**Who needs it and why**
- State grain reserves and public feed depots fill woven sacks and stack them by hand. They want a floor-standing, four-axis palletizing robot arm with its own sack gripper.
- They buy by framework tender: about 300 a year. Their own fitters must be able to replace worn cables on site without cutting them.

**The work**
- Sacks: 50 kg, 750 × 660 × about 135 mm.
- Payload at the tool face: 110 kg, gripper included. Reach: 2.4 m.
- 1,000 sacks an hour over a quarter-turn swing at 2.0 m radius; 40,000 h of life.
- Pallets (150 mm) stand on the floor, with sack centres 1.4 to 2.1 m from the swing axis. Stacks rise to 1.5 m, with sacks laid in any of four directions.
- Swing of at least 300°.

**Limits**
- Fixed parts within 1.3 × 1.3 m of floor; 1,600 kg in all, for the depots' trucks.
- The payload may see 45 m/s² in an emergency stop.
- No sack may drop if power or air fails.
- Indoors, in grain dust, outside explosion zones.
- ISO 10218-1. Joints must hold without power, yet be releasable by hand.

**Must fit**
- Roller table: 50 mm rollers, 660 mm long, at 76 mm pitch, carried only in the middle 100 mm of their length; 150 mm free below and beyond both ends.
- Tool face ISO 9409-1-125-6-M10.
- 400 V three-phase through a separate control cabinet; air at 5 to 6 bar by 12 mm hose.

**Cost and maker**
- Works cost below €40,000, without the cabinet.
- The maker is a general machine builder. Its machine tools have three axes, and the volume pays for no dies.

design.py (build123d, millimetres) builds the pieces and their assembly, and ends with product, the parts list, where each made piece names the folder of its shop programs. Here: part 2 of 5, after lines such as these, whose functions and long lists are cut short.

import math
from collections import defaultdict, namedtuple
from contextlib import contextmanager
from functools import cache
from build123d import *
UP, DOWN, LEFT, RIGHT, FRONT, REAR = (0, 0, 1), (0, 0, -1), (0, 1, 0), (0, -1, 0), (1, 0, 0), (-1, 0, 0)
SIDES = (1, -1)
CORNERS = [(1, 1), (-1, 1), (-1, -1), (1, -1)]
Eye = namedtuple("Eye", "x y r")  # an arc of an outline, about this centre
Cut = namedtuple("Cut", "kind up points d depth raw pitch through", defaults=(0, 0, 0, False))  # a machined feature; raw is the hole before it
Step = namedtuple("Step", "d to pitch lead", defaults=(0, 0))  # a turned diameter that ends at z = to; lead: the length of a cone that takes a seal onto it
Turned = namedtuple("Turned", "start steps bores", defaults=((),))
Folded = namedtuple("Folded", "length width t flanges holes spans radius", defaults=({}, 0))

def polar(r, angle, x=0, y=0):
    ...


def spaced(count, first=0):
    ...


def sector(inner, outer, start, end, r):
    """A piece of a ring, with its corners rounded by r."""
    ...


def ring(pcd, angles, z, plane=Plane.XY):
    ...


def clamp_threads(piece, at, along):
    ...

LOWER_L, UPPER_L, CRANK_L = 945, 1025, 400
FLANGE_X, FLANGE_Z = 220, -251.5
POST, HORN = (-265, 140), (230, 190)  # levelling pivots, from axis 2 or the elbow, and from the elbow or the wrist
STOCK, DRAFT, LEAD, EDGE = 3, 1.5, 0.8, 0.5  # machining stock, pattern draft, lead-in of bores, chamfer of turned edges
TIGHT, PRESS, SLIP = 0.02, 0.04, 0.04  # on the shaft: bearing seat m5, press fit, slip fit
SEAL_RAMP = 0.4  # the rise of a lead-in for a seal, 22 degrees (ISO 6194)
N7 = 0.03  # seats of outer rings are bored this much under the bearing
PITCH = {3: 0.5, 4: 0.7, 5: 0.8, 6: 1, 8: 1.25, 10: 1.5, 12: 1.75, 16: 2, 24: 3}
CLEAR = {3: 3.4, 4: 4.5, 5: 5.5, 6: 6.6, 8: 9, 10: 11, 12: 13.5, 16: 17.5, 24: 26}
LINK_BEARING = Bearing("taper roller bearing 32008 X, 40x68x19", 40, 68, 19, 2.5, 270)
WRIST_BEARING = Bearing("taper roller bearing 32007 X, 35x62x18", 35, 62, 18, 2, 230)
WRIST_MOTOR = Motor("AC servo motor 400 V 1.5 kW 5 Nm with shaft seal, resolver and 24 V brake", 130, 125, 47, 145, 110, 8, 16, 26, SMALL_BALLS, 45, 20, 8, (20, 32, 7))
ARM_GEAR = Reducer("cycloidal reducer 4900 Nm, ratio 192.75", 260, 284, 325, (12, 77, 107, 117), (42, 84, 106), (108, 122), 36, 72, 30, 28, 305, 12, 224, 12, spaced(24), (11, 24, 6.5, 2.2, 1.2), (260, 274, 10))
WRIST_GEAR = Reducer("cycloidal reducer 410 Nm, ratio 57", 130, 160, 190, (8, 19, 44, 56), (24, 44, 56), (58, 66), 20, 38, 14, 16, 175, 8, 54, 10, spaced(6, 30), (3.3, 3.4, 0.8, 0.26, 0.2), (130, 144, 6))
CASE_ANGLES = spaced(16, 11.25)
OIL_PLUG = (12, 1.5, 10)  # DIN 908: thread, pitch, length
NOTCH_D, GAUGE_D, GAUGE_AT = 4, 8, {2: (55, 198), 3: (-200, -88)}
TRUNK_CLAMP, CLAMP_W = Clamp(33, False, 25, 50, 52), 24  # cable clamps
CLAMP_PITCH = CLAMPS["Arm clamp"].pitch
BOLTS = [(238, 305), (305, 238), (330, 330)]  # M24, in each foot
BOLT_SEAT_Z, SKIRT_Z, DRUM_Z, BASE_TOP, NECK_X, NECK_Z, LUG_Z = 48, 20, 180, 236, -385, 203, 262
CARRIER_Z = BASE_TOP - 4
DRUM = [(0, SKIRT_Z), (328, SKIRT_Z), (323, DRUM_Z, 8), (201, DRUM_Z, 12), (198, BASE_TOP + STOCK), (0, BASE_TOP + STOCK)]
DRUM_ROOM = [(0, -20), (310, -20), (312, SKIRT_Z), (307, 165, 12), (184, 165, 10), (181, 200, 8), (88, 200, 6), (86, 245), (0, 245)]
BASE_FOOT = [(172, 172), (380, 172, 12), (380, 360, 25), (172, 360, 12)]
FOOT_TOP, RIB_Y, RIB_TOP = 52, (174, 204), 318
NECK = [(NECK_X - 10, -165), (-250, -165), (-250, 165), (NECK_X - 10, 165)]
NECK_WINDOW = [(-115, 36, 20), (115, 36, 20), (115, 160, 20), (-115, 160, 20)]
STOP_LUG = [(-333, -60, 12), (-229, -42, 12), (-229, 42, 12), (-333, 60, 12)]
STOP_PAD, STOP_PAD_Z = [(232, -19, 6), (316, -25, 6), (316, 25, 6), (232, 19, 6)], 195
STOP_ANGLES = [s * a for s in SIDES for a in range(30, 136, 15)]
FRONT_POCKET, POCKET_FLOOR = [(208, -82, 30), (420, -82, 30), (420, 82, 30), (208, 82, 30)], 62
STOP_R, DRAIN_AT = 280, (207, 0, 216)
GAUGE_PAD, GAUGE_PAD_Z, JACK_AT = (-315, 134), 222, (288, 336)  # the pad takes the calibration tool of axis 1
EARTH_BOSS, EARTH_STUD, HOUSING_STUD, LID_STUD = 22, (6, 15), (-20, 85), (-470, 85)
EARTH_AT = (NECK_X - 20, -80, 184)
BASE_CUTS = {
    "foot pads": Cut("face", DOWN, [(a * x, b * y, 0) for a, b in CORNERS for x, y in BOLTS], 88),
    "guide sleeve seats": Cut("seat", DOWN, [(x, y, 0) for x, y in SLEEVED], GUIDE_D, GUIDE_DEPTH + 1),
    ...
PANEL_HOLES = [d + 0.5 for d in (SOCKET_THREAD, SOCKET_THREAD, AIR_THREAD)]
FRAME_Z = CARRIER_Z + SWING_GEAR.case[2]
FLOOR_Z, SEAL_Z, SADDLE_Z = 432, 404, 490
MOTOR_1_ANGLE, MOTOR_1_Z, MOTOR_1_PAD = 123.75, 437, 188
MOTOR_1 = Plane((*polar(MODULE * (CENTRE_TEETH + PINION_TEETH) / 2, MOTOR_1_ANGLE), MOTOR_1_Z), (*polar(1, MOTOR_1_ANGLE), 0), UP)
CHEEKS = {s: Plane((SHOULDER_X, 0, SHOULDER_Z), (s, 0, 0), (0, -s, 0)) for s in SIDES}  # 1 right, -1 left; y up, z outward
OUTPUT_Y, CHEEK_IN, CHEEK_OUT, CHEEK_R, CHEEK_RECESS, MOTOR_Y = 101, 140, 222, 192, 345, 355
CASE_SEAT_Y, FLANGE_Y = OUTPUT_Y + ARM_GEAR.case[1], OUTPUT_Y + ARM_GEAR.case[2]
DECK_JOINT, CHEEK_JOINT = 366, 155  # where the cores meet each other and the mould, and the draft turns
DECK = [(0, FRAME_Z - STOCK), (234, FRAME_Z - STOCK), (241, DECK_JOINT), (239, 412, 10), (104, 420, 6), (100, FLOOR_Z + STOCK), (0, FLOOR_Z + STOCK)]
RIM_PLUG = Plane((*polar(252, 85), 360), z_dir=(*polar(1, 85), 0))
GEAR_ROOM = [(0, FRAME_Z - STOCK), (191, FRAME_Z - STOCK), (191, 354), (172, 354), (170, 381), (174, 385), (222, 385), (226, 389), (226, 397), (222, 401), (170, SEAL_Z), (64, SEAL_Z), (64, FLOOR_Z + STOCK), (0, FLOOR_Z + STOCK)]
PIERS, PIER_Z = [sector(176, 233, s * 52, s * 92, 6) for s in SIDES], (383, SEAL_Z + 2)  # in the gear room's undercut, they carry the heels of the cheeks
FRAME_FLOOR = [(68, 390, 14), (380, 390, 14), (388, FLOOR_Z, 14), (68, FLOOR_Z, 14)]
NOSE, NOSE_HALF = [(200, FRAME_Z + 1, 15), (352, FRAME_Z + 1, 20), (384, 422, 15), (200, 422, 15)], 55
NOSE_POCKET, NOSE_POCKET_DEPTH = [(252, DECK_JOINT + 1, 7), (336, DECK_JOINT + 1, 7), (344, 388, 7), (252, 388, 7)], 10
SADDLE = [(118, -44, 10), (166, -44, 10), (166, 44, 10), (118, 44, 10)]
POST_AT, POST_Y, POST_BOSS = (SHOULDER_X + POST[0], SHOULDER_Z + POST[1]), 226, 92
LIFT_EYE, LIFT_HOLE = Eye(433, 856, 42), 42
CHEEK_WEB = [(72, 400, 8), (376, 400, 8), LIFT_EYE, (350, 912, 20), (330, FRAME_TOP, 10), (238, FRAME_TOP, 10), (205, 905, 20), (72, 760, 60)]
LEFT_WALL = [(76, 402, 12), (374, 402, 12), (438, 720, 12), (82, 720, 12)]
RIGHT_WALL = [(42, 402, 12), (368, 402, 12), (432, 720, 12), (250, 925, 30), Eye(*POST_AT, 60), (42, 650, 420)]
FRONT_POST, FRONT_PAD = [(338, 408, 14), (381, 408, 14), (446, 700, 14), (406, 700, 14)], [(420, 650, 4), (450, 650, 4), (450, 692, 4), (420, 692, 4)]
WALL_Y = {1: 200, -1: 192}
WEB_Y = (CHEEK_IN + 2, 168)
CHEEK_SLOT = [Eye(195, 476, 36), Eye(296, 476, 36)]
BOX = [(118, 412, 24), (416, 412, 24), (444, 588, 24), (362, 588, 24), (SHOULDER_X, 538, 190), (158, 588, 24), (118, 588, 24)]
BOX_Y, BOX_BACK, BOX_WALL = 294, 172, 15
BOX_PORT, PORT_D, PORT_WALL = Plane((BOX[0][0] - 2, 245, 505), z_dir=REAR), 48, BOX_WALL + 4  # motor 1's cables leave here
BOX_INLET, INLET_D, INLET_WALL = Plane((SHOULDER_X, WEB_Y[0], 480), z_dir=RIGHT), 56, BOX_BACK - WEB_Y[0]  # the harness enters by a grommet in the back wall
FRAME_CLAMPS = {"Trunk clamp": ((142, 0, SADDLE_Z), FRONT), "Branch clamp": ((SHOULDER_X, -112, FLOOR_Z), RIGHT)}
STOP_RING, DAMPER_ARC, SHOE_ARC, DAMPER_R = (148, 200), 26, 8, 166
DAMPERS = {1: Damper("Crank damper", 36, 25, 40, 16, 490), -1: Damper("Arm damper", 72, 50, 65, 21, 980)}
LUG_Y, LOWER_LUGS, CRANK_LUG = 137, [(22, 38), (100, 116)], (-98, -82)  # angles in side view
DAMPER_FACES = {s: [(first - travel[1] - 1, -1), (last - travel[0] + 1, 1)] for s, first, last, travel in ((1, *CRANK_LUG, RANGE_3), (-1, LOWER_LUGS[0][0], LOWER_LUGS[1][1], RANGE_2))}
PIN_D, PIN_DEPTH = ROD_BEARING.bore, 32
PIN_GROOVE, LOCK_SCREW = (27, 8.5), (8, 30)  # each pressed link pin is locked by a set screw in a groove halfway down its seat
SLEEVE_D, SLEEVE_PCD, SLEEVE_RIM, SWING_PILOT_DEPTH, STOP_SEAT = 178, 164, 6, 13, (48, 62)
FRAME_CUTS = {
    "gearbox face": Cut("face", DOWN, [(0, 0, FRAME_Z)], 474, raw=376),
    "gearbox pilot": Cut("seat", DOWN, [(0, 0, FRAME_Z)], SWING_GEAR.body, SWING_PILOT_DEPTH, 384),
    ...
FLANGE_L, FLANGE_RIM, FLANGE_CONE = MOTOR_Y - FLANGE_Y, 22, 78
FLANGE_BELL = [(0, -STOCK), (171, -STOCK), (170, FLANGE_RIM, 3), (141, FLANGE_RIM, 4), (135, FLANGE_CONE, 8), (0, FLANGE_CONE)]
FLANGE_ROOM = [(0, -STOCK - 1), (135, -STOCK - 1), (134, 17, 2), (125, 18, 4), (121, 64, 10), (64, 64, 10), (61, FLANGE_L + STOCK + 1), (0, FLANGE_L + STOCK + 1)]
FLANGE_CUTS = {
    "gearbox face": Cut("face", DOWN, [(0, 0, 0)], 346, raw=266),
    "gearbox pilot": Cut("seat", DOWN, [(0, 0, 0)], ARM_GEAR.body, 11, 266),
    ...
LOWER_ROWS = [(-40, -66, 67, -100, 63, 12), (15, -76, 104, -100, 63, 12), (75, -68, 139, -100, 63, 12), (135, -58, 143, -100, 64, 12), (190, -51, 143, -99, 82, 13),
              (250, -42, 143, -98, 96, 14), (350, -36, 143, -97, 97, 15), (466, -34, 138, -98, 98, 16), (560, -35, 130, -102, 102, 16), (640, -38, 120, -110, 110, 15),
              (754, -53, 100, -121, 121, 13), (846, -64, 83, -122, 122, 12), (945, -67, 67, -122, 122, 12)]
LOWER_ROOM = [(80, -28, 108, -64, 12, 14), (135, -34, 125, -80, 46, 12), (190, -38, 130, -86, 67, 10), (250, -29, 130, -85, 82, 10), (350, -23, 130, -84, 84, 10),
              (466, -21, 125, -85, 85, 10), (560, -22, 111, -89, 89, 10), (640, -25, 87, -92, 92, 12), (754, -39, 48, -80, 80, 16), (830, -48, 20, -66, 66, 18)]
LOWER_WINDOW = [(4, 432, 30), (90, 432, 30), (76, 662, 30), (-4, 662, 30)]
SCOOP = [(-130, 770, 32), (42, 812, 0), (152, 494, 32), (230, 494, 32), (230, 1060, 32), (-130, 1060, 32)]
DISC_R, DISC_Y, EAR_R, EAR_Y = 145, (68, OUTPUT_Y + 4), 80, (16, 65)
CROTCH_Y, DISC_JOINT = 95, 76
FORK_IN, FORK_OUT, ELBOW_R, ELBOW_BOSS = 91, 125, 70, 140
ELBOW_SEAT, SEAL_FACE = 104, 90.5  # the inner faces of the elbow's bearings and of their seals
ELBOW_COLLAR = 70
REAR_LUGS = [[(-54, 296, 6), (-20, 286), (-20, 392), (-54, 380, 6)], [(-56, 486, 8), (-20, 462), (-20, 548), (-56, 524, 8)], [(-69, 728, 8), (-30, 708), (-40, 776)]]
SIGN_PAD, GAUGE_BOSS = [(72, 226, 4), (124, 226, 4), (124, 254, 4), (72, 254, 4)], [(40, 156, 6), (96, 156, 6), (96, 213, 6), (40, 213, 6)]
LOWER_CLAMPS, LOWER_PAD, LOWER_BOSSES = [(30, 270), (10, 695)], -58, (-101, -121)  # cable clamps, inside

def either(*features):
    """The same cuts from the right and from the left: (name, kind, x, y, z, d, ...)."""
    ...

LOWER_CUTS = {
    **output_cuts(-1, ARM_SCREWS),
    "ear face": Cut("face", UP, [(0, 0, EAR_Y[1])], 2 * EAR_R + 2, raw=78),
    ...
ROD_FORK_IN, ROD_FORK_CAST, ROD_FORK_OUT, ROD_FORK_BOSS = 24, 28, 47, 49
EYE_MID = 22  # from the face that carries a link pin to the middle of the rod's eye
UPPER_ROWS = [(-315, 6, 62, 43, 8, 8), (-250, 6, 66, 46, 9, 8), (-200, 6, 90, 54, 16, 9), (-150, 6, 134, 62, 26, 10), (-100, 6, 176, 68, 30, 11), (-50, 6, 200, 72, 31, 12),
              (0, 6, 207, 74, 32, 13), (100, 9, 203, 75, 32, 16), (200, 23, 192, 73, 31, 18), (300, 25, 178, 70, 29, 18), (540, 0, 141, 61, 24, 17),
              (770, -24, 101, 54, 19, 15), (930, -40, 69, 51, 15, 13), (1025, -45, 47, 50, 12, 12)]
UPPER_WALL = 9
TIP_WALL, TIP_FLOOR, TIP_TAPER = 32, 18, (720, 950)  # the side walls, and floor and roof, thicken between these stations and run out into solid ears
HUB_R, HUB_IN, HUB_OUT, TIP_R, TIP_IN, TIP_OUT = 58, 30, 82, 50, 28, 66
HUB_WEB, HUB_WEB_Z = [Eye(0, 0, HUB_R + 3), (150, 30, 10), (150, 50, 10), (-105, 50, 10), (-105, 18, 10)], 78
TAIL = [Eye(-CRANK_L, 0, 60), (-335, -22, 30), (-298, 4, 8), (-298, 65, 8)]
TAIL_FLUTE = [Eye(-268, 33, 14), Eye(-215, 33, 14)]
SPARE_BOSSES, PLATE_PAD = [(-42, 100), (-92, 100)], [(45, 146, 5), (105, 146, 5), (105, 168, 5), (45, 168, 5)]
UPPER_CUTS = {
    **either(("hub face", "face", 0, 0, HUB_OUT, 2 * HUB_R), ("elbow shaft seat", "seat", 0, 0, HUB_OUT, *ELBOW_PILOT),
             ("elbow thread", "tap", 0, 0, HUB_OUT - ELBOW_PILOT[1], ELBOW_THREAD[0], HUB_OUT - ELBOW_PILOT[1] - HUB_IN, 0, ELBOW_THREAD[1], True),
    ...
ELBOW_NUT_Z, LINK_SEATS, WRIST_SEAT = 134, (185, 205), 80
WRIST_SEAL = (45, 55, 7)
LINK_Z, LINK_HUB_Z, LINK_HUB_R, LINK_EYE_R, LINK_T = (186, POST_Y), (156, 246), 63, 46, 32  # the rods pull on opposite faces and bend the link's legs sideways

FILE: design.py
LINK_WEB, LINK_CAP = 12, (100, 8)
LINK_CUTS = {
    "outer hub face": Cut("face", UP, [(0, 0, LINK_HUB_Z[1])], 2 * LINK_HUB_R + 2, raw=52),
    "cap seat": Cut("seat", UP, [(0, 0, LINK_HUB_Z[1])], *LINK_CAP, 52),
    "outer bearing seat": Cut("seat", UP, [(0, 0, LINK_HUB_Z[1] - LINK_CAP[1])], LINK_BEARING.d - N7, LINK_HUB_Z[1] - LINK_CAP[1] - LINK_SEATS[1], 52),
    "hub bore": Cut("bore", UP, [(0, 0, LINK_SEATS[1])], 60, 21, 52),
    "rear eye face": Cut("face", UP, [(*POST, LINK_Z[1])], 2 * LINK_EYE_R + 2),
    "rear pin seat": Cut("seat", UP, [(*POST, LINK_Z[1])], PIN_D, 41),
    "inner hub face": Cut("face", DOWN, [(0, 0, LINK_HUB_Z[0])], 2 * LINK_HUB_R + 2, raw=52),
    "inner bearing seat": Cut("seat", DOWN, [(0, 0, LINK_HUB_Z[0])], LINK_BEARING.d - N7, LINK_SEATS[0] - LINK_HUB_Z[0], 52),
    "front eye face": Cut("face", DOWN, [(*HORN, LINK_Z[0])], 2 * LINK_EYE_R + 2),
    "front pin seat": Cut("seat", DOWN, [(*HORN, LINK_Z[0])], PIN_D, 41),
    "set screw thread": Cut("tap", LEFT, [(x, y + LINK_EYE_R, z) for (x, y), z in ((HORN, LINK_Z[0] + PIN_DEPTH / 2), (POST, LINK_Z[1] - PIN_DEPTH / 2))],
                            LOCK_SCREW[0], LINK_EYE_R - PIN_D / 2, through=True),
}

# ---- Wrist
HORN_Y, HORN_BOSS = LINK_Z[0] - 2 * EYE_MID, 84
WRIST_EAR, WRIST_EAR_R, HORN_PLATE_Y, STRUT_Y = (70, 121), 56, (90, 119), (82, 114)  # the levelling rod pulls beside the horn and twists it
WRIST_JOINTS = {1: sum(HORN_PLATE_Y) / 2, -1: -sum(STRUT_Y) / 2}  # where the cores meet the mould
WRIST_DECK_Z, WRIST_OUT_Z, MOTOR_4_Z, MOTOR_4_PAD = (-140, -110), -209, -108, 174
WRIST_RING_D, WRIST_RING_Z = 205, WRIST_OUT_Z + WRIST_GEAR.case[2]
HORN_SIDE = [Eye(0, 0, 53), (108, -142, 20), (248, -142, 12), (258, 100, 200), Eye(*HORN, 46), (140, 18, 60), (62, 24, 40)]
HORN_POCKET = [(62, -22, 10), (128, -104, 14), (226, -104, 14), (232, 52, 14), (182, 52, 12), (156, -8, 60)]
HORN_POCKET_DEPTH = 6
STRUT_SIDE = [Eye(0, 0, 53), (108, -142, 20), (215, -142, 10), (215, -114, 10), (150, -108, 40)]
STRUT_POCKET = [(34, -58, 7), (116, -126, 5), (124, -108, 7), (62, -32, 7)]
WRIST_DECK = [(92, -108, 10), (246, -108, 10), Eye(FLANGE_X, 0, 105), (205, 108, 30), (92, 108, 10)]
AXIS_4 = Plane((FLANGE_X, 0, 0))
WRIST_CAP = (68, 8)
# The gear room is filled from the deck until the oil stands in the filler, over the input gears. The side plug lets the air out at first, and the plug in the carrier drains it
WRIST_PLUG_Z, WRIST_FILLER = -150, (FLANGE_X + 76, 0, MOTOR_4_Z)
WRIST_CLAMP = ((116, -52, WRIST_DECK_Z[1]), (*polar(1, -25), 0))
HORN_HOLES, HORN_BOSS_Y = [(232, 122), (232, 78), (200, 112), (196, 76)], HORN_PLATE_Y[0] - 3
SOCKET_SCREWS = [(240, 8), (240, 28)]
FILLER_RIB = (40, 87)  # down the ring, round the filler: diameter, distance from axis 4
# Each pivot bearing is greased through the nipple under its ear, until grease shows at the vent on top.
GREASE_Y, GREASE_PORTS, NIPPLE_L = 105, {"grease": (-math.sqrt(0.5), 0, -math.sqrt(0.5)), "vent": UP}, 5.5
SYNC_Y, SYNC_Z, SYNC_T, SYNC_SCREWS = WRIST_GEAR.flange / 2 - 1.5, 31, 1.5, (-8, 8)  # the pointer of axis 4, on a flat of the gearbox's flange
SYNC_HALF = [(2, -35), (7, -35, 1), (7, -8, 2), (14, -8, 2), (14, 8, 2)]
SYNC_CUTS = {"pointer threads": Cut("tap", LEFT, [(x, SYNC_Y, SYNC_Z) for x in SYNC_SCREWS], 4, 8)}
WRIST_CUTS = {
    **{f"{name} {what}": Cut(kind, (0, -s, 0), [(0, -s * y, 0)], *rest) for s, name in ((1, "right"), (-1, "left")) for what, kind, y, *rest in (
        ("ear face", "face", WRIST_EAR[1], 2 * WRIST_EAR_R + 2), ("cap seat", "seat", WRIST_EAR[1], *WRIST_CAP, 34),
        ("bearing seat", "seat", WRIST_EAR[1] - WRIST_CAP[1], WRIST_BEARING.d - N7, WRIST_EAR[1] - WRIST_CAP[1] - WRIST_SEAT, 34), ("seal seat", "seat", WRIST_SEAT, WRIST_SEAL[1], 11, 34))},
    "horn face": Cut("face", RIGHT, [(HORN[0], -HORN_Y, HORN[1])], 88),
    "horn pin seat": Cut("seat", RIGHT, [(HORN[0], -HORN_Y, HORN[1])], PIN_D, HORN_Y - HORN_PLATE_Y[0] + 1),
    "gearbox face": Cut("face", DOWN, [(FLANGE_X, 0, WRIST_RING_Z)], WRIST_RING_D + 3, raw=150),
    "gearbox pilot": Cut("seat", DOWN, [(FLANGE_X, 0, WRIST_RING_Z)], WRIST_GEAR.body, 14, 150),
    "motor pilot": Cut("seat", DOWN, [(FLANGE_X, 0, WRIST_DECK_Z[0] + 2)], WRIST_MOTOR.pilot, MOTOR_4_Z + STOCK - WRIST_DECK_Z[0] - 1, 102),
    "motor face": Cut("back", DOWN, [(FLANGE_X, 0, MOTOR_4_Z)], MOTOR_4_PAD + 4, 6, WRIST_MOTOR.pilot),  # cut through the pilot, in one clamping with the gearbox's seat
    "motor lead-in": Cut("back chamfer", DOWN, [(FLANGE_X, 0, MOTOR_4_Z)], WRIST_MOTOR.pilot, 1.5),
    **{f"{port} {what}": Cut(kind, up, [(WRIST_EAR_R * up[0], s * GREASE_Y, WRIST_EAR_R * up[2]) for s in SIDES], *sizes)
       for port, up in GREASE_PORTS.items() for what, kind, *sizes in (("threads", "tap", 6, 8), ("ways", "drill", 3, 27))},
    "filler thread": Cut("tap", UP, [WRIST_FILLER], OIL_PLUG[0], 14, pitch=OIL_PLUG[1]),
    "filler": Cut("drill", UP, [WRIST_FILLER], 8, 36),
    "gearbox threads": Cut("tap", DOWN, ring(WRIST_GEAR.pcd, CASE_ANGLES, WRIST_RING_Z, AXIS_4), 8, 18),
    "motor threads": Cut("tap", UP, ring(WRIST_MOTOR.pcd, spaced(4, 45), MOTOR_4_Z, AXIS_4), 8, 16),
    "clamp threads": Cut("tap", UP, clamp_threads("Wrist clamp", *WRIST_CLAMP), 6, 16),
    "set screw thread": Cut("tap", UP, [(HORN[0], PIN_DEPTH / 2 - HORN_Y, HORN[1] + HORN_BOSS / 2)], LOCK_SCREW[0], (HORN_BOSS - PIN_D) / 2, through=True),
    "horn threads": Cut("tap", RIGHT, [(x, -HORN_PLATE_Y[1], z) for x, z in HORN_HOLES], 8, HORN_PLATE_Y[1] - HORN_BOSS_Y, through=True),
    "socket bracket threads": Cut("tap", RIGHT, [(x, -HORN_PLATE_Y[1], z) for x, z in SOCKET_SCREWS], 6, 14),
    "plug seat": Cut("spot", LEFT, [(FLANGE_X, WRIST_RING_D / 2 + 1, WRIST_PLUG_Z)], 19, 3),
    "plug thread": Cut("tap", LEFT, [(FLANGE_X, WRIST_RING_D / 2 - 2, WRIST_PLUG_Z)], OIL_PLUG[0], 24, pitch=OIL_PLUG[1], through=True),
}
HOSE_BRACKET_AT = (240, 100)
HOSE_BRACKET = Folded(40, 64, 3, {0: [(90, 78)]}, [(0, 0, x - HOSE_BRACKET_AT[0], z - HOSE_BRACKET_AT[1], CLEAR[8]) for x, z in HORN_HOLES[:2]] + [(0, 1, 58, s * CLAMP_PITCH / 2, CLEAR[6]) for s in SIDES])
# The arm's user lines end on this bracket; the gripper plugs in with a lead and a hose of its own.
SOCKET_BRACKET_AT, WRIST_SOCKETS = (292, 17), [(30, 4), (30, 44)]
SOCKET_BRACKET = Folded(128, 44, 3, {270: [(-90, 48)]}, [(0, 0, x - SOCKET_BRACKET_AT[0], z - SOCKET_BRACKET_AT[1], CLEAR[6]) for x, z in SOCKET_SCREWS]
                        + [(270, 1, *at, d) for at, d in zip(WRIST_SOCKETS, PANEL_HOLES[1:])], {270: (-14, 64)})
# The tool face is ISO 9409-1-125-6-M10
TOOL_D, TOOL_PCD, TOOL_PILOT, TOOL_ANGLES, TOOL_DOWEL = 160, 125, 80, spaced(6, 30), 10
DISC_SEAT = WRIST_OUT_Z - FLANGE_Z
DISC_GAUGE = 15  # at this angle a screw closes the thread for the calibration tool
TURNING_DISC = Turned(0, [Step(TOOL_D, 18), Step(TOOL_D - 4, 21), Step(TOOL_D, 36), Step(TOOL_D - 6, DISC_SEAT + 4)], [Step(TOOL_PILOT, 8), Step(24, DISC_SEAT), Step(WRIST_GEAR.out, DISC_SEAT + 4)])
DISC_CUTS = {"screw holes": Cut("drill", DOWN, ring(WRIST_GEAR.out_pcd, WRIST_GEAR.out_angles, 8), CLEAR[10], 36),
             "screw seats": Cut("spot", DOWN, ring(WRIST_GEAR.out_pcd, WRIST_GEAR.out_angles, 8), 18, 19.5),
             "tool threads": Cut("tap", DOWN, ring(TOOL_PCD, TOOL_ANGLES, 0), 10, 18),
             "dowel hole": Cut("ream", DOWN, ring(TOOL_PCD, [0], 0), TOOL_DOWEL, 11),
             "zero mark": Cut("drill", FRONT, ring(TOOL_D, [0], 31), NOTCH_D, 1.5),
             "gauge thread": Cut("tap", (*polar(1, DISC_GAUGE), 0), ring(TOOL_D, [DISC_GAUGE], 9), 6, 14)}

# ---- Gripper: z = 0 is the tool face; x across the sack, y along it
PLATE, PLATE_T, PLATE_Z = (630, 580), 12, -118
PLATE_TOP = PLATE_Z + PLATE_T
SMALL_DOWEL = (5, 20)
# Beside a round dowel or a pilot stands a diamond pin: its lands lie across the line between the two, whose distance may stray by 0.09 either way.
DIAMOND_LAND, DIAMOND_WIDTH, DIAMOND_PLAY = 0.16, 0.8, 0.03  # land and width as shares of the diameter; the head's play in its hole
Diamond = namedtuple("Diamond", "d head shank shank_l")
BRACKET_PIN, ADAPTER_PIN = Diamond(SMALL_DOWEL[0], 8, 3, 6), Diamond(TOOL_DOWEL, 10, 6, 9)  # the shoulder shuts the head in its blind hole
ADAPTER_RIM, PLATE_PILOT = 18, 60
ADAPTER = Turned(PLATE_TOP - 5, [Step(PLATE_PILOT - 0.4, PLATE_TOP), Step(TOOL_D, PLATE_TOP + ADAPTER_RIM), Step(96, -ADAPTER_RIM), Step(TOOL_D, 0), Step(TOOL_PILOT - SLIP, 6)], [Step(48, 6)])
ADAPTER_CUTS = {"screw holes": Cut("drill", UP, ring(TOOL_PCD, TOOL_ANGLES, 0), CLEAR[10], ADAPTER_RIM + 1),
                "dowel hole": Cut("ream", UP, ring(TOOL_PCD, [0], 0), ADAPTER_PIN.shank, ADAPTER_RIM + 1),
                "driver holes": Cut("drill", DOWN, ring(TOOL_PCD, TOOL_ANGLES, PLATE_TOP), 18, ADAPTER_RIM + 1),
                "plate threads": Cut("tap", DOWN, ring(TOOL_PCD, spaced(6), PLATE_TOP), 10, ADAPTER_RIM, through=True)}
JAW_PIVOT, LEVER, TIE = (270, -278), (55, 105), (58, -58)  # lever and tie rod from the pivot
TRUNNION = (117, JAW_PIVOT[1] + LEVER[1])
ARM_Y, BRACKET_GAP, JAW_T, JAW_PIN_D, BUSH_D = 220, 110.4, 12, 20, 24
CLEVIS_W, CLEVIS_L, CLEVIS_THROAT = 40, 80, 40  # rod clevis ISO 8140, M20x1.5
BUSH_L = 20  # the bush stands out of the arm, so that bronze runs on the spacers and in the clevis
TRUNNION_BUSH = (20, 26, 15)  # for the trunnions of ISO 15552, bore 80: 20 across, 110 between the shoulders
BRACKET_SCREWS, BRACKET_DOWELS = (240, 270, 300), (255, 285)
PLAIN_BRACKET = [(222, PLATE_Z), (246, -190, 60), Eye(*JAW_PIVOT, 22), (294, -190, 60), (314, PLATE_Z)]
CYLINDER_BRACKET = [(190, PLATE_Z), Eye(*TRUNNION, 24), Eye(*JAW_PIVOT, 24), (246, -225, 30), (246, -168, 20), (314, -160, 8), (314, PLATE_Z)]
ARM_FOOT, FOOT_SCREWS = -187, (86, 110)
SWING_ARM = [Eye(0, 0, 26), (76, -102, 60), (76, ARM_FOOT), (120, ARM_FOOT), (120, -80, 90)]
DRIVE_ARM = [*SWING_ARM, (38, 0, 14), Eye(*LEVER, 21), (16, 72, 30)]
FINGERS, FINGER_PITCH, FINGER_D, FINGER_BEND = 8, 76, 14, 50
FINGER_X, FINGER_Z, FINGER_TIP, FINGER_SCREW_X = 88, -362, -205, 110  # from the jaw's pivot
FINGER_YS = [FINGER_PITCH * (k - (FINGERS - 1) / 2) for k in range(FINGERS)]
BAR, BAR_X, FINGER_BLOCK = (50, 580, 20), 98, (46, 25, 20)
BAR_Z = ARM_FOOT - BAR[2]
BAR_CUTS = {"finger holes": Cut("drill", DOWN, [(FINGER_X, y, BAR_Z) for y in FINGER_YS], FINGER_D + 0.5, BAR[2] + 1),
            "finger threads": Cut("tap", DOWN, [(FINGER_SCREW_X, y, BAR_Z) for y in FINGER_YS], 8, BAR[2], through=True),
            "arm screw holes": Cut("drill", DOWN, [(x, s * ARM_Y, BAR_Z) for x in FOOT_SCREWS for s in SIDES], CLEAR[6], BAR[2] + 1)}
FINGER_BLOCK_CUTS = {"finger hole": Cut("sink", UP, [(FINGER_X, 0, BAR_Z)], FINGER_D, FINGER_BLOCK[2] + 1, FINGER_D + 6), "screw hole": Cut("drill", UP, [(FINGER_SCREW_X, 0, BAR_Z)], CLEAR[8], FINGER_BLOCK[2] + 1)}
TIE_D, TIE_HALF = 20, ARM_Y - JAW_T / 2
TIE_CUTS = either(("thread", "tap", 0, 0, TIE_HALF, 8, 18))
BRACKET_CUTS = {"pivot hole": Cut("ream", UP, [(*JAW_PIVOT, JAW_T / 2)], JAW_PIN_D, JAW_T + 1), "threads": Cut("tap", LEFT, [(x, PLATE_Z, 0) for x in BRACKET_SCREWS], 6, 16),
                "dowel holes": Cut("ream", LEFT, [(x, PLATE_Z, 0) for x in BRACKET_DOWELS], SMALL_DOWEL[0], SMALL_DOWEL[1] - PLATE_T + 1)}
CYLINDER_BRACKET_CUTS = {**BRACKET_CUTS, "trunnion hole": Cut("ream", UP, [(*TRUNNION, JAW_T / 2)], TRUNNION_BUSH[1], JAW_T + 1)}
SWING_ARM_CUTS = {"bush seat": Cut("ream", UP, [(0, 0, JAW_T / 2)], BUSH_D, JAW_T + 1), "tie rod hole": Cut("drill", UP, [(*TIE, JAW_T / 2)], CLEAR[8], JAW_T + 1),
                  "threads": Cut("tap", RIGHT, [(x, ARM_FOOT, 0) for x in FOOT_SCREWS], 6, 18)}
DRIVE_ARM_CUTS = {**SWING_ARM_CUTS, "clevis hole": Cut("ream", UP, [(*LEVER, JAW_T / 2)], BUSH_D, JAW_T + 1)}
BRACKET_OUT, PIN_PLAY = BRACKET_GAP / 2 + JAW_T, 0.4  # the nuts seat on the shoulders of their pins, and clamp nothing
JAW_PIN, CLEVIS_PIN = (Turned(-half - 21, [Step(12, -half - PIN_PLAY - 4, 1.75), Step(9.4, -half - PIN_PLAY), Step(JAW_PIN_D - SLIP, half), Step(30, half + 6)])
                       for half in (BRACKET_OUT, CLEVIS_W / 2))
PIN_KEY, PIN_WASHER = (8, 5), (13, 24, 2.5)
JAW_SPACER = Turned(BUSH_L / 2 + 0.3, [Step(27, BRACKET_GAP / 2)], [Step(JAW_PIN_D + 0.5, BRACKET_GAP / 2)])
JAW_BORE, JAW_STROKE, JAW_ROD_D, JAW_BARREL, JAW_SIDE = 80, 100, 25, (-214, 14), 93
JAW_REACH = JAW_PIVOT[0] + LEVER[0] - TRUNNION[0]
JAW_PORTS, REED_X = (-195, -40), -75
JAW_FITTINGS = [(15, 28), (15, 14)]  # the check valve, which stands wholly on the rear cap, and the plain fitting: diameter, length
# At 5 bar the air alone (2510 N) holds a jaw shut with 264 Nm. With a dusty sack, a swing at 130 degrees a second and full reach asks less than 135 Nm, and braking out of it less than 240.
# If the air fails, a check valve in the closing port keeps those 264 Nm, and the end lock (3450 N) adds 362: its sprung bolt drops into the rod when the jaw shuts, and only air on the opening side lifts it.
END_LOCK = (40, 24, -8)  # housing, under the front cap: diameter, height, place along the barrel
HANGER_Z, HANGER_W, HANGER_L, HANGER_T = -270, 170, 294, 5  # the sack drags the press sideways and rocks the floor, so the walls stand as close as the brake allows
PRESS_Y, PRESS_BODY, PRESS_BORE, PRESS_STROKE, PRESS_GUIDES = 110, (54, 120, 145), 40, 100, 43
# The plate meets the sack at mid-stroke. Its rubber facing (friction 0.6, dusty 0.4) and the fingers (0.3) hold 1160 N along the sack, dusty 940. The controller holds a loaded swing to 130 degrees a second; braking out of that asks 870 at most.
# A pilot-operated check valve in each upper port keeps that force if a hose fails, and a pressure switch reports it.
PRESS_BAR, PRESS_FORCE, PRESS_RANGE = 4.5, 1130, (-PRESS_STROKE / 2, PRESS_STROKE / 2)
PRESS_FITTINGS = [(20, 28), (13, 12)]  # the check valve and the plain fitting: diameter, length
FACING = (190, 430, 2)
PRESS_Z, PRESS_END_T, PRESS_SCREWS, PRESS_PORTS = -490, 12, (15, 24), (-22, -120)
HANGER_R, HANGER_EAR = 1.5 * HANGER_T, 24  # inner radius of the bends; from a wall to its screws
HANGER_BEND = HANGER_R + HANGER_T
HANGER_SCREWS = [(s * (HANGER_W / 2 + HANGER_EAR), y) for s in SIDES for y in (-132, -44, 44, 132)]
HOSE_WINDOW = (64, -200)
HANGER = Folded(HANGER_W - 2 * HANGER_BEND, HANGER_L, HANGER_T, {h: [(90, PLATE_Z - HANGER_Z - 2 * HANGER_BEND), (-90, 30)] for h in (0, 180)},
                [(h, 2, HANGER_EAR - HANGER_R, y, 7) for h in (0, 180) for _, y in HANGER_SCREWS[:4]]
                + [(h, 1, HOSE_WINDOW[1] - HANGER_Z - HANGER_BEND, y, HOSE_WINDOW[0]) for h in (0, 180) for y in (-92, 0, 92)]
                + [(0, 0, a * PRESS_SCREWS[0], s * PRESS_Y + b * PRESS_SCREWS[1], CLEAR[6]) for s in SIDES for a, b in CORNERS], radius=HANGER_R)
PRESS_PLATE = Folded(200, 440, 5, {h: [(30, 30)] for h in (0, 180)}, [])
PRESS_PLATE_CUTS = {"screw holes": Cut("sink", DOWN, [(a * PRESS_SCREWS[0], s * PRESS_Y + b * PRESS_SCREWS[1], 0) for s in SIDES for a, b in CORNERS], CLEAR[6], PRESS_PLATE.t + 1, 13.44)}
VALVE_AT, VALVE_BOX_SIZE, VALVE_BOX_T = (228, 38), (150, 186, 150), 1.5
VALVE_BOX_SCREWS = [(VALVE_AT[0] + a * 50, VALVE_AT[1] + b * (VALVE_BOX_SIZE[1] / 2 + 12)) for a, b in CORNERS]
VALVE_BOX = Folded(VALVE_BOX_SIZE[0] - 2 * VALVE_BOX_T, VALVE_BOX_SIZE[1] - 4 * VALVE_BOX_T, VALVE_BOX_T,
                   {h: [(90, VALVE_BOX_SIZE[2] - 4 * VALVE_BOX_T), (-90, 20)] for h in (90, 270)},
                   [(h, 2, 12 - VALVE_BOX_T, s * 50, 7) for h in (90, 270) for s in SIDES])
ISLAND, ISLAND_WINDOW, ISLAND_SCREWS = (90, 170, 80), (64, 136), (30, 77)
ISLAND_PORTS = [(x, y) for y in (-54, -27, 27, 54) for x in (-18, 2)]
GLAND_AT, GLAND = (-165, 0), (25, 1.5)
BRACKET_YS = [e * (ARM_Y + k * (BRACKET_GAP + JAW_T) / 2) for e in SIDES for k in SIDES]
PLATE_HOLES = ([(s * x, y) for s in SIDES for y in BRACKET_YS for x in BRACKET_SCREWS]
               + [(VALVE_AT[0] + a * ISLAND_SCREWS[0], VALVE_AT[1] + b * ISLAND_SCREWS[1]) for a, b in CORNERS])
PLATE_CUTS = {"adapter screw holes": Cut("sink", DOWN, ring(TOOL_PCD, spaced(6), PLATE_Z), CLEAR[10], PLATE_T + 1, 22.4),
              "hanger threads": Cut("tap", DOWN, [(x, y, PLATE_Z) for x, y in HANGER_SCREWS], 6, PLATE_T, through=True),
              **{name: Cut("ream", UP, [(s * x, y, PLATE_TOP) for s in SIDES for y in BRACKET_YS], d, PLATE_T + 1)
                 for name, x, d in zip(("dowel holes", "diamond pin holes"), BRACKET_DOWELS, (SMALL_DOWEL[0], BRACKET_PIN.shank))},
              "box threads": Cut("tap", UP, [(x, y, PLATE_TOP) for x, y in VALVE_BOX_SCREWS], 6, PLATE_T, through=True),
              "gland thread": Cut("tap", UP, [(*GLAND_AT, PLATE_TOP)], GLAND[0], PLATE_T, pitch=GLAND[1], through=True)}
SACK_Z = (JAW_PIVOT[1] + FINGER_Z + FINGER_D / 2, PRESS_Z - PRESS_PLATE.t - FACING[2])
SACK_W, SACK_FLAT, SACK_END = 660, 540, [(0, 1), (30, 0.95), (60, 0.76), (85, 0.44), (105, 0.1)]


# ================================================================ Features
def outline(corners):
    """A face from corners (x, y), rounded corners (x, y, r) and Eyes, counter-clockwise."""
    def tangent(a, b):
        ra, rb = (c.r if isinstance(c, Eye) else 0 for c in (a, b))
        p, q = Vector(*a[:2]), Vector(*b[:2])
        out = (q - p).normalized().rotate(Axis.Z, -math.degrees(math.acos((ra - rb) / (q - p).length)))
        return p + out * ra, q + out * rb

    lines = [tangent(a, b) for a, b in zip(corners, [*corners[1:], corners[0]])]
    turns = []
    for corner, (before, p), (q, after) in zip(corners, [lines[-1], *lines], lines):
        u, v = (p - before).normalized(), (after - q).normalized()
        if isinstance(corner, Eye):
            centre, sweep = Vector(*corner[:2]), math.degrees(math.atan2(u.cross(v).Z, u.dot(v))) % 360
            turns.append((p, centre + (p - centre).rotate(Axis.Z, sweep / 2), q))
        elif len(corner) > 2 and corner[2]:
            half = math.radians(u.get_angle(v)) / 2
            back = corner[2] * math.tan(half)
            turns.append((p - u * back, p + (v - u).normalized() * corner[2] * (1 / math.cos(half) - 1), p + v * back))
        else:
            turns.append((p,))
    edges = []
    for turn, following in zip(turns, [*turns[1:], turns[0]]):
        if len(turn) == 3:
            edges.append(Edge.make_three_point_arc(*turn))
        edges.append(Edge.make_line(turn[-1], following[0]))
    return Face(Wire(edges))


def oblong(w, h, r=0, x=0, y=0):
    return [(x + a * w / 2, y + b * h / 2, r) for a, b in CORNERS]


def drafted(corners, z0, z1, r, draft):
    """The outline at z0, drawn to z1 with draft; the far edge is rounded by r."""
    face, way = outline(corners), Vector(0, 0, abs(z1 - z0))
    solid = Solid.extrude_taper(face, way, draft) if draft else Solid.extrude(face, way)
    if r:
        solid = solid.fillet(r, solid.faces().sort_by(Axis.Z)[-1].edges())
    return Pos(0, 0, z0) * (solid if z1 > z0 else solid.mirror(Plane.XY))


def pad(corners, z0, z1, r=0, draft=0, on=Plane.XY, mode=Mode.ADD):
    add(on * drafted(corners, z0, z1, r, draft), mode=mode)


def pocket(corners, z0, z1, r=0, draft=0, on=Plane.XY):
    pad(corners, z0, z1, r, draft, on, Mode.SUBTRACT)


def web(corners, z0, z1, r=0, draft=0, on=Plane.XY, mode=Mode.ADD, parting=None):
    """A pad that is drafted from its middle, or from a parting, with both edges rounded."""
    halves = [drafted(corners, (z0 + z1) / 2 if parting is None else parting, z, r, draft) for z in (z0, z1)]
    add(on * halves[0].fuse(halves[1]), mode=mode)


def revolved(profile):
    return Solid.revolve(Plane.XZ * outline(profile), 360, Axis.Z)


def spun(profile, on=Plane.XY, mode=Mode.ADD):
    """The profile (radius, z) revolved about the z of a plane."""
    add(on * revolved(profile), mode=mode)


def boss(d, z0, z1, at=(0, 0), r=0, draft=0, on=Plane.XY, mode=Mode.ADD):
    far = d / 2 - abs(z1 - z0) * math.tan(math.radians(draft))
    spun([(0, z0), (d / 2, z0), (far, z1, r), (0, z1)], Plane(on.location * Pos(*at)), mode)


def hole(d, z0, z1, at=(0, 0), on=Plane.XY):
    boss(d, z0, z1, at, on=on, mode=Mode.SUBTRACT)


def tube(bore, d, z0, z1, mode=Mode.ADD):
    spun([(bore / 2, z0), (d / 2, z0), (d / 2, z1), (bore / 2, z1)], mode=mode)


def hexagon(flats):
    return [polar(flats / math.sqrt(3), a) for a in spaced(6)]


def evenly(rows, count):
    """Rows at even steps, on curves through the given ones that never overshoot."""
    rates = [[(v - u) / (b[0] - a[0]) for u, v in zip(a, b)] for a, b in zip(rows, rows[1:])]
    slopes = [rates[0], *([2 * p * q / (p + q) if p * q > 0 else 0 for p, q in zip(a, b)] for a, b in zip(rates, rates[1:])), rates[-1]]
    for i in range(count):
        x = rows[0][0] + (rows[-1][0] - rows[0][0]) * i / (count - 1)
        k = max(j for j in range(len(rows) - 1) if rows[j][0] <= x)
        h = rows[k + 1][0] - rows[k][0]
        t = (x - rows[k][0]) / h
        yield [(1 + 2 * t) * (1 - t) ** 2 * a + t * (1 - t) ** 2 * h * p + t * t * (3 - 2 * t) * b + t * t * (t - 1) * h * q
               for a, b, p, q in zip(rows[k], rows[k + 1], slopes[k], slopes[k + 1])]


def lofted(sections, mode=Mode.ADD):
    add(Solid.make_loft([section.outer_wire() for section in sections]), mode=mode)


def pitch_of(cut):
    return cut.pitch or PITCH[cut.d]


def drilling(cut):
    """Diameter and full depth of a hole's drill, and the depth of its tap or reamer."""
    if cut.kind == "tap":
        depth = cut.depth + 2 * pitch_of(cut) * cut.through
        return round(cut.d - pitch_of(cut) + 0.01, 1), depth + (2 if cut.through else 3) * pitch_of(cut), depth
    if cut.kind == "ream":
        return cut.d - (0.2 if cut.d < 13 else 0.5), cut.depth + 1, cut.depth
    return cut.d, cut.depth, 0


def cut_profile(cut):
    r = cut.d / 2
    if cut.kind == "face":
        return [(0, STOCK + 1), (r, STOCK + 1), (r, 0), (0, 0)]
    if cut.kind == "seat":
        return [(0, 0), (r + LEAD, 0), (r, -LEAD), (r, -cut.depth), (0, -cut.depth)]
    if cut.kind == "back chamfer":
        return [(0, cut.depth), (r, cut.depth), (r + cut.depth, 0), (0, 0)]
    if cut.kind in ("bore", "spot", "back", "notch"):
        return [(0, 0), (r, 0), (r, -cut.depth), (0, -cut.depth)]
    d, depth, finished = drilling(cut)
    mouth = [(cut.raw / 2, 0), (r, r - cut.raw / 2)] if cut.kind == "sink" else [(r, 0)]
    return [(0, 0), *mouth, *([(r, -finished), (d / 2, -finished)] if finished else []), (d / 2, -depth), (0, -depth - 0.3 * d)]


def machine(cuts):
    """Faces, seats, holes and threads from a piece's table."""
    add([Plane(point, z_dir=cut.up) * revolved(cut_profile(cut)) for cut in cuts.values() for point in cut.points], mode=Mode.SUBTRACT)


def stepped(start, steps, side=1):
    """The line (radius, z) along turned steps, outside (side 1) or inside (-1), with a chamfer on each edge."""
    points, grooves = [], [0 < k < len(steps) - 1 and side * s.d < min(side * steps[k - 1].d, side * steps[k + 1].d) for k, s in enumerate(steps)]
    for k, step in enumerate(steps):
        r, size = step.d / 2, 0.7 * step.pitch or EDGE
        for z, way, j in ((steps[k - 1].to if k else start, 1, k - 1), (step.to, -1, k + 1)):
            proud = j in (-1, len(steps)) or side * steps[j].d < side * step.d and not grooves[j]
            rise, run = (SEAL_RAMP * step.lead, step.lead) if step.lead and way > 0 else (size, size)
            points += [(r - side * rise, z), (r, z + way * run)][::way] if proud else [(r, z)]
    return points


def turn(piece):
    inside = stepped(piece.start, piece.bores, -1) if piece.bores else [(0, piece.start), (0, piece.steps[-1].to)]
    spun(stepped(piece.start, piece.steps) + inside[::-1])


def legs(sheet, heading):
    """For each leg of a flange: where its bend starts, the bend's axis and angle, where its flat starts, and its length. The inner radius is one thickness, unless the sheet names one."""
    radius = sheet.radius or sheet.t
    at = Rot(0, 0, heading) * Pos((sheet.width if heading % 180 else sheet.length) / 2, 0, 0)
    for angle, flat in sheet.flanges.get(heading, []):
        centre = sheet.t + radius if angle > 0 else -radius
        bent = at * Pos(0, 0, centre) * Rot(0, -angle, 0) * Pos(0, 0, -centre)
        yield at, Axis((0, 0, centre), (0, -angle, 0)), abs(angle), bent, flat
        at = bent * Pos(flat, 0, 0)


def opening(size, x, y):
    return outline(oblong(*size, 2, x, y)) if isinstance(size, tuple) else Pos(x, y) * Face(Wire.make_circle(size / 2))


def spans(sheet, heading):
    """From where to where a flange runs along its edge: at its first bend, and beyond it."""
    half = (sheet.length if heading % 180 else sheet.width) / 2
    low, high = sheet.spans.get(heading, (-half, half))
    return (max(low, -half), min(high, half)), (low, high)


def strip(x0, x1, y0, y1):
    return [(x0, y0), (x1, y0), (x1, y1), (x0, y1)]


def fold(sheet):
    pad(oblong(sheet.length, sheet.width), 0, sheet.t)
    flats = {(0, 0): Location()}
    for heading in sheet.flanges:
        root, beyond = spans(sheet, heading)
        for k, (at, axis, angle, bent, flat) in enumerate(legs(sheet, heading), 1):
            add(at * Solid.revolve(Plane.YZ * outline(strip(*(root if k == 1 else beyond), 0, sheet.t)), angle, axis))
            pad(strip(0, flat, *beyond), 0, sheet.t, on=Plane(bent))
            flats[heading, k] = bent
    for heading, leg, x, y, size in sheet.holes:
        add(flats[heading, leg] * Solid.extrude(opening(size, x, y), (0, 0, sheet.t)), mode=Mode.SUBTRACT)

# ================================================================ Castings
@cache
def base_core():
    with BuildPart() as part:
        spun(DRUM_ROOM)
        pocket(oblong(240, 176, 40, 312), DRUM_Z, POCKET_FLOOR - 16, 12, 2)
        with PolarLocations(0, 4, 45):  # ribs toward the feet
            pocket(oblong(170, 18, 6, 262), DRUM_Z, 90, 4, DRAFT)
        pad(oblong(56, 56, 12, 5 - STOP_R), 150, LUG_Z - 26, 6, 2)
    return part.part


@cache
def base_skin():
    with BuildPart() as part:
        spun(DRUM)
        with BuildPart(mode=Mode.PRIVATE) as foot:
            pad(BASE_FOOT, SKIRT_Z, FOOT_TOP, 5, DRAFT)
            for reach, turn_over in ((BASE_FOOT[2][0], 1), (BASE_FOOT[2][1], -1)):
                ribs = [[(200, RIB_Y[0] + lean), (end, RIB_Y[0] + lean), (end, RIB_Y[1] - lean), (200, RIB_Y[1] - lean)] for end, lean in ((reach - 2, 0), (RIB_TOP, 4))]
                lofted(Pos(0, 0, z) * outline([(*p[::turn_over], 8) for p in rib][::turn_over]) for rib, z in zip(ribs, (FOOT_TOP - 8, DRUM_Z - 3)))
            for bolt, d in zip(BOLTS, (84, 84, 52)):
                boss(d, SKIRT_Z, -STOCK, bolt, draft=3)
        pair = [foot.part, foot.part.mirror(Plane.XZ)]
        add(pair + [f.mirror(Plane.YZ) for f in pair])
        pad(NECK, SKIRT_Z, NECK_Z, 4, DRAFT)
        pocket(oblong(40, 400, x=NECK_X - 20), 0, LUG_Z)
        pad(oblong(20, 40, 8, DRAIN_AT[0] - 9), DRUM_Z - 5, CARRIER_Z, 6, DRAFT)
        pad(oblong(60, 50, 8, *GAUGE_PAD), NECK_Z - 5, GAUGE_PAD_Z, 3, 5)
        pad(STOP_LUG, DRUM_Z - 5, LUG_Z + STOCK, 0, 3)
        with Locations(*[Rot(0, 0, a) for a in STOP_ANGLES]):
            pad(STOP_PAD, DRUM_Z - 4, STOP_PAD_Z, 2, 8)
        pocket(FRONT_POCKET, DRUM_Z + 10, POCKET_FLOOR, 10, 6)
        pocket(NECK_WINDOW, NECK_X - 1, -270, on=Plane.YZ)
        pad(oblong(EARTH_BOSS + 10, 20, 4, EARTH_AT[1], EARTH_AT[2] - 12), NECK_X + 1, EARTH_AT[0] - 16, 3, DRAFT, Plane.YZ)
        boss(EARTH_BOSS, EARTH_AT[2] - 5, EARTH_AT[2] + STOCK, EARTH_AT[:2], draft=5)
    return part.part


def make_base():
    with BuildPart() as part:
        add(base_skin())
        add(base_core(), mode=Mode.SUBTRACT)
        machine(BASE_CUTS)
    return part.part


def box_room():
    return Face(outline(BOX).outer_wire().offset_2d(-BOX_WALL))


@cache
def box_skin():
    return Plane.XZ * drafted(BOX, -BOX_Y, -CHEEK_JOINT, 0, -DRAFT)


@cache
def box_core():
    """The room for the boards, with the holes for two grommets."""
    with BuildPart() as part:
        boss(PORT_D, 1, -PORT_WALL - 1, on=BOX_PORT)
        add(box_skin(), mode=Mode.INTERSECT)
        add(Plane.XZ * Pos(0, 0, -BOX_Y) * Solid.extrude_taper(box_room(), (0, 0, BOX_Y - BOX_BACK), DRAFT))
        boss(INLET_D, 0, -INLET_WALL - 1, on=BOX_INLET)
    return part.part


@cache
def frame_casting():
    side = Plane.XZ
    with BuildPart() as part:
        spun(DECK)
        pad(oblong(MOTOR_1_PAD, MOTOR_1_PAD, 24), DECK_JOINT - MOTOR_1_Z, STOCK, 2, DRAFT, MOTOR_1)
        web(oblong(30, 40, 8, DECK[2][0] - 4), FRAME_Z, 408, 4, DRAFT, Plane((0, 0, 0), RIM_PLUG.z_dir, UP), parting=DECK_JOINT)
        web(FRAME_FLOOR, -CHEEK_JOINT, CHEEK_JOINT, 0, DRAFT, side)
        web(NOSE, -NOSE_HALF, NOSE_HALF, 12, DRAFT, side)
        boss(STOP_SEAT[0] - 2 * STOCK, FRAME_Z, FRAME_Z + STOP_SEAT[1] - STOCK, (STOP_R, 0), 4, DRAFT, mode=Mode.SUBTRACT)
        pad(SADDLE, FLOOR_Z - 5, SADDLE_Z, 5, 3)
        pad(oblong(CLAMP_PITCH + 22, CLAMP_W + 8, 6, *FRAME_CLAMPS["Branch clamp"][0][:2]), FLOOR_Z - 6, FLOOR_Z, 0, 15)
        for s, wall in ((1, RIGHT_WALL), (-1, LEFT_WALL)):
            pocket(NOSE_POCKET, s * (NOSE_HALF + 1), s * (NOSE_HALF - NOSE_POCKET_DEPTH), 3, 8, side)
            web(CHEEK_WEB, s * WEB_Y[0], s * WEB_Y[1], 6, DRAFT, side)
            web(FRONT_POST, s * (WEB_Y[0] + 2), s * (CHEEK_OUT - 8), 10, DRAFT, side, parting=s * CHEEK_JOINT)
            web(FRONT_PAD, s * (WEB_Y[0] + 1), s * (WEB_Y[1] - 1), 2, DRAFT, side)
            pad(wall, s * CHEEK_JOINT, s * WALL_Y[s], 10, DRAFT, side)
            spun([(0, CHEEK_IN), (CHEEK_R - 0.5, CHEEK_IN, 4), (CHEEK_R, CHEEK_JOINT), (CHEEK_R - 2, CHEEK_OUT, 7), (0, CHEEK_OUT)], CHEEKS[s])
            for face, way in DAMPER_FACES[s]:
                half = DAMPERS[s].abutment / 2
                behind_shoe = Plane(CHEEKS[1].location * Rot(0, 0, face + way * (DAMPER_ARC + SHOE_ARC + half)))
                pad(sector(STOP_RING[0] - 2, CHEEK_R - 5, -half, half, 6), s * (CHEEK_IN + 1), s * (CHEEK_IN - DAMPERS[s].width), 3, 1, behind_shoe)
        boss(POST_BOSS, WALL_Y[1] - 2, POST_Y + STOCK, POST_AT, draft=3, on=side)
        add(box_skin())
        add(box_core(), mode=Mode.SUBTRACT)
        for s in SIDES:
            cast_hole(ARM_GEAR.body - 2 * STOCK - 2, CHEEK_IN - 1, CHEEK_JOINT, CHEEK_OUT, on=CHEEKS[s])
            boss(CHEEK_RECESS - 2 * STOCK, CHEEK_OUT + 1, CASE_SEAT_Y + STOCK, draft=DRAFT, on=CHEEKS[s], mode=Mode.SUBTRACT)
            cast_hole(LIFT_HOLE, s * (CHEEK_IN + 1), s * CHEEK_JOINT, s * (WEB_Y[1] + 1), (LIFT_EYE.x + 8, LIFT_EYE.y + 5), side)
        web(CHEEK_SLOT, CHEEK_IN - 1, CHEEK_OUT, 0, -DRAFT, side, Mode.SUBTRACT, CHEEK_JOINT)
        spun(GEAR_ROOM, mode=Mode.SUBTRACT)
        for pier in PIERS:
            pad(pier, *PIER_Z)
    return part.part


def make_frame():
    with BuildPart() as part:
        add(frame_casting())
        machine(FRAME_CUTS)
    return part.part


@cache
def motor_flange_skin():
    with BuildPart() as part:
        spun(FLANGE_BELL)
        pad(oblong(184, 184, 20), FLANGE_CONE - 4, FLANGE_L + STOCK, 0, DRAFT)
    return part.part


def make_motor_flange():
    with BuildPart() as part:
        add(motor_flange_skin())
        spun(FLANGE_ROOM, mode=Mode.SUBTRACT)
        machine(FLANGE_CUTS)
    return part.part


def output_disc(s, parting):
    """The disc that takes a shoulder gearbox's carrier, with its cast recess."""
    rim, seat = DISC_Y[1] + STOCK, ARM_GEAR.out / 2 - STOCK
    spun([(0, s * DISC_Y[0]), (DISC_R - 1, s * DISC_Y[0], 5), (DISC_R, s * parting), (DISC_R - 1, s * rim), (0, s * rim)])
    spun([(0, s * (rim + 1)), (seat, s * (rim + 1)), (seat - 1, s * (OUTPUT_Y + STOCK)), (92, s * (OUTPUT_Y + STOCK)), (88, s * (OUTPUT_Y - 3)), (0, s * (OUTPUT_Y - 3))], mode=Mode.SUBTRACT)


def lower_section(y, rear, front, left, right, r):
    lean = math.tan(math.radians(3))
    return Plane.ZX.offset(y) * outline([(left, rear - left * lean, r), (0, rear), (right, rear + right * lean, r), (right, front - right * lean, r), (0, front), (left, front + left * lean, r)])


@cache
def lower_arm_skin():
    with BuildPart() as part:
        lofted(lower_section(*row) for row in evenly(LOWER_ROWS, 26))
        output_disc(-1, DISC_JOINT)
        boss(2 * EAR_R + 4, 0, EAR_Y[1] + STOCK, r=4, draft=DRAFT)
        for s in SIDES:
            boss(2 * ELBOW_R + 6, 0, s * FORK_OUT, (0, LOWER_L), 8, DRAFT)
            boss(122, s * (FORK_OUT - 1), s * (ELBOW_BOSS + STOCK), (0, LOWER_L), draft=8)
        web(REAR_LUGS[0], -26, 26, 4)
        for lug in REAR_LUGS[1:]:
            web(lug, -20, 20, 4, 3)
        pad(SIGN_PAD, -92, -102, 1, 5)
        pad(GAUGE_BOSS, -92, -DISC_Y[1], 2, 5)
        for lug in LOWER_LUGS:
            web(sector(DISC_R - 15, STOP_RING[1], *lug, 6), -DISC_Y[0] - 1, 2 - DISC_Y[1], 3, 1, parting=-DISC_JOINT)
            pad(sector(STOP_RING[0] - 1, STOP_RING[1] - 1, lug[0] + 0.3, lug[1] - 0.3, 5), -90, -LUG_Y, 3, 1)
        for x, y, z in LOWER_CUTS["clamp screw holes"].points:
            boss(26, z + 12, z, (x, y), 2, 10)
    return part.part


@cache
def lower_arm_core():
    """The hollow, the two forks and the windows; what stands out of the arm is the core's prints."""
    with BuildPart() as part:
        lofted(lower_section(*row) for row in evenly(LOWER_ROOM, 20))
        for x, y in LOWER_CLAMPS:
            pocket(oblong(72, 40, 10, x, y), -110, LOWER_PAD, 3, 3)
        pad([(-DISC_Y[0], -170), (EAR_Y[0], -170), (EAR_Y[0], CROTCH_Y, 28), (-DISC_Y[0], CROTCH_Y, 28)], -170, 170, on=Plane.ZY)
        web(SCOOP, -FORK_IN, FORK_IN, 28)
        for s in SIDES:
            pad(LOWER_WINDOW, s * 60, s * 150, 0, DRAFT)
            boss(ELBOW_COLLAR + 32, s * (FORK_IN + 1), s * (SEAL_FACE - STOCK), (0, LOWER_L), draft=10, mode=Mode.SUBTRACT)
            boss(64, s * 80, s * 175, (0, LOWER_L), draft=DRAFT)
        boss(81, 0, 100, draft=DRAFT)
        boss(104, 0, -140, draft=DRAFT)
    return part.part


def make_lower_arm():
    with BuildPart() as part:
        add(lower_arm_skin())
        add(lower_arm_core(), mode=Mode.SUBTRACT)
        machine(LOWER_CUTS)
    return part.part


def upper_section(x, bottom, top, half, upper, lower, wall=0):
    lean, ease, r = half * math.tan(math.radians(2)), 0.5 * wall, 9 - wall / 3
    bottom, top, half, upper, lower = bottom + wall, top - wall, half - wall, upper - ease, lower - ease
    right = [(bottom + lean, half - lower, r), (bottom + lean + lower, half, r), (top - lean - upper, half, r), (top - lean, half - upper, r)]
    return Plane.YZ.offset(x) * outline([(bottom, 0), *[(y, -z, r) for y, z, r in right], (top, 0), *right[::-1]])


def upper_room(x, bottom, top, half, upper, lower):
    share = min(max((x - TIP_TAPER[0]) / (TIP_TAPER[1] - TIP_TAPER[0]), 0), 1)
    side, floor = (share * (wall - UPPER_WALL) for wall in (TIP_WALL, TIP_FLOOR))
    return upper_section(x, bottom + floor, top - floor, half - side, upper, lower, UPPER_WALL + 4 * (x < -60))


def fork_bosses():
    for s in SIDES:
        boss(70, s * (ROD_FORK_OUT - 6), s * (ROD_FORK_BOSS + STOCK), (-CRANK_L, 0), draft=10)


@cache
def fork_core(end):
    """The slot for the drive rod's eye, with a thrust boss on each side."""
    with BuildPart() as part:
        pad([(-490, -ROD_FORK_CAST), (end, -ROD_FORK_CAST, 10), (end, ROD_FORK_CAST, 10), (-490, ROD_FORK_CAST)], -100, 130, on=Plane.XZ)
        for s in SIDES:
            boss(60, s * (ROD_FORK_CAST + 1), s * (ROD_FORK_IN - STOCK), (-CRANK_L, 0), draft=10, mode=Mode.SUBTRACT)
    return part.part


@cache
def upper_arm_skin():
    with BuildPart() as part:
        lofted(upper_section(*row) for row in evenly(UPPER_ROWS, 26))
        web(HUB_WEB, -HUB_WEB_Z, HUB_WEB_Z, 7, DRAFT)
        web(TAIL, -ROD_FORK_OUT, ROD_FORK_OUT, 5, DRAFT)
        fork_bosses()
        for s in SIDES:
            boss(2 * HUB_R - 14, s * 70, s * (HUB_OUT + STOCK), draft=5)
            boss(2 * TIP_R + 2, 0, s * (TIP_OUT + STOCK), (UPPER_L, 0), draft=DRAFT)
            pocket(TAIL_FLUTE, s * 58, s * 36, 4, 8)
        for x, y, z in UPPER_CUTS["clamp screw holes"].points + UPPER_CUTS["equipment threads"].points:
            boss(38, z + 12, z, (x, y), 2, 10)
        pad(PLATE_PAD, -68, -78, 1, 5)
    return part.part
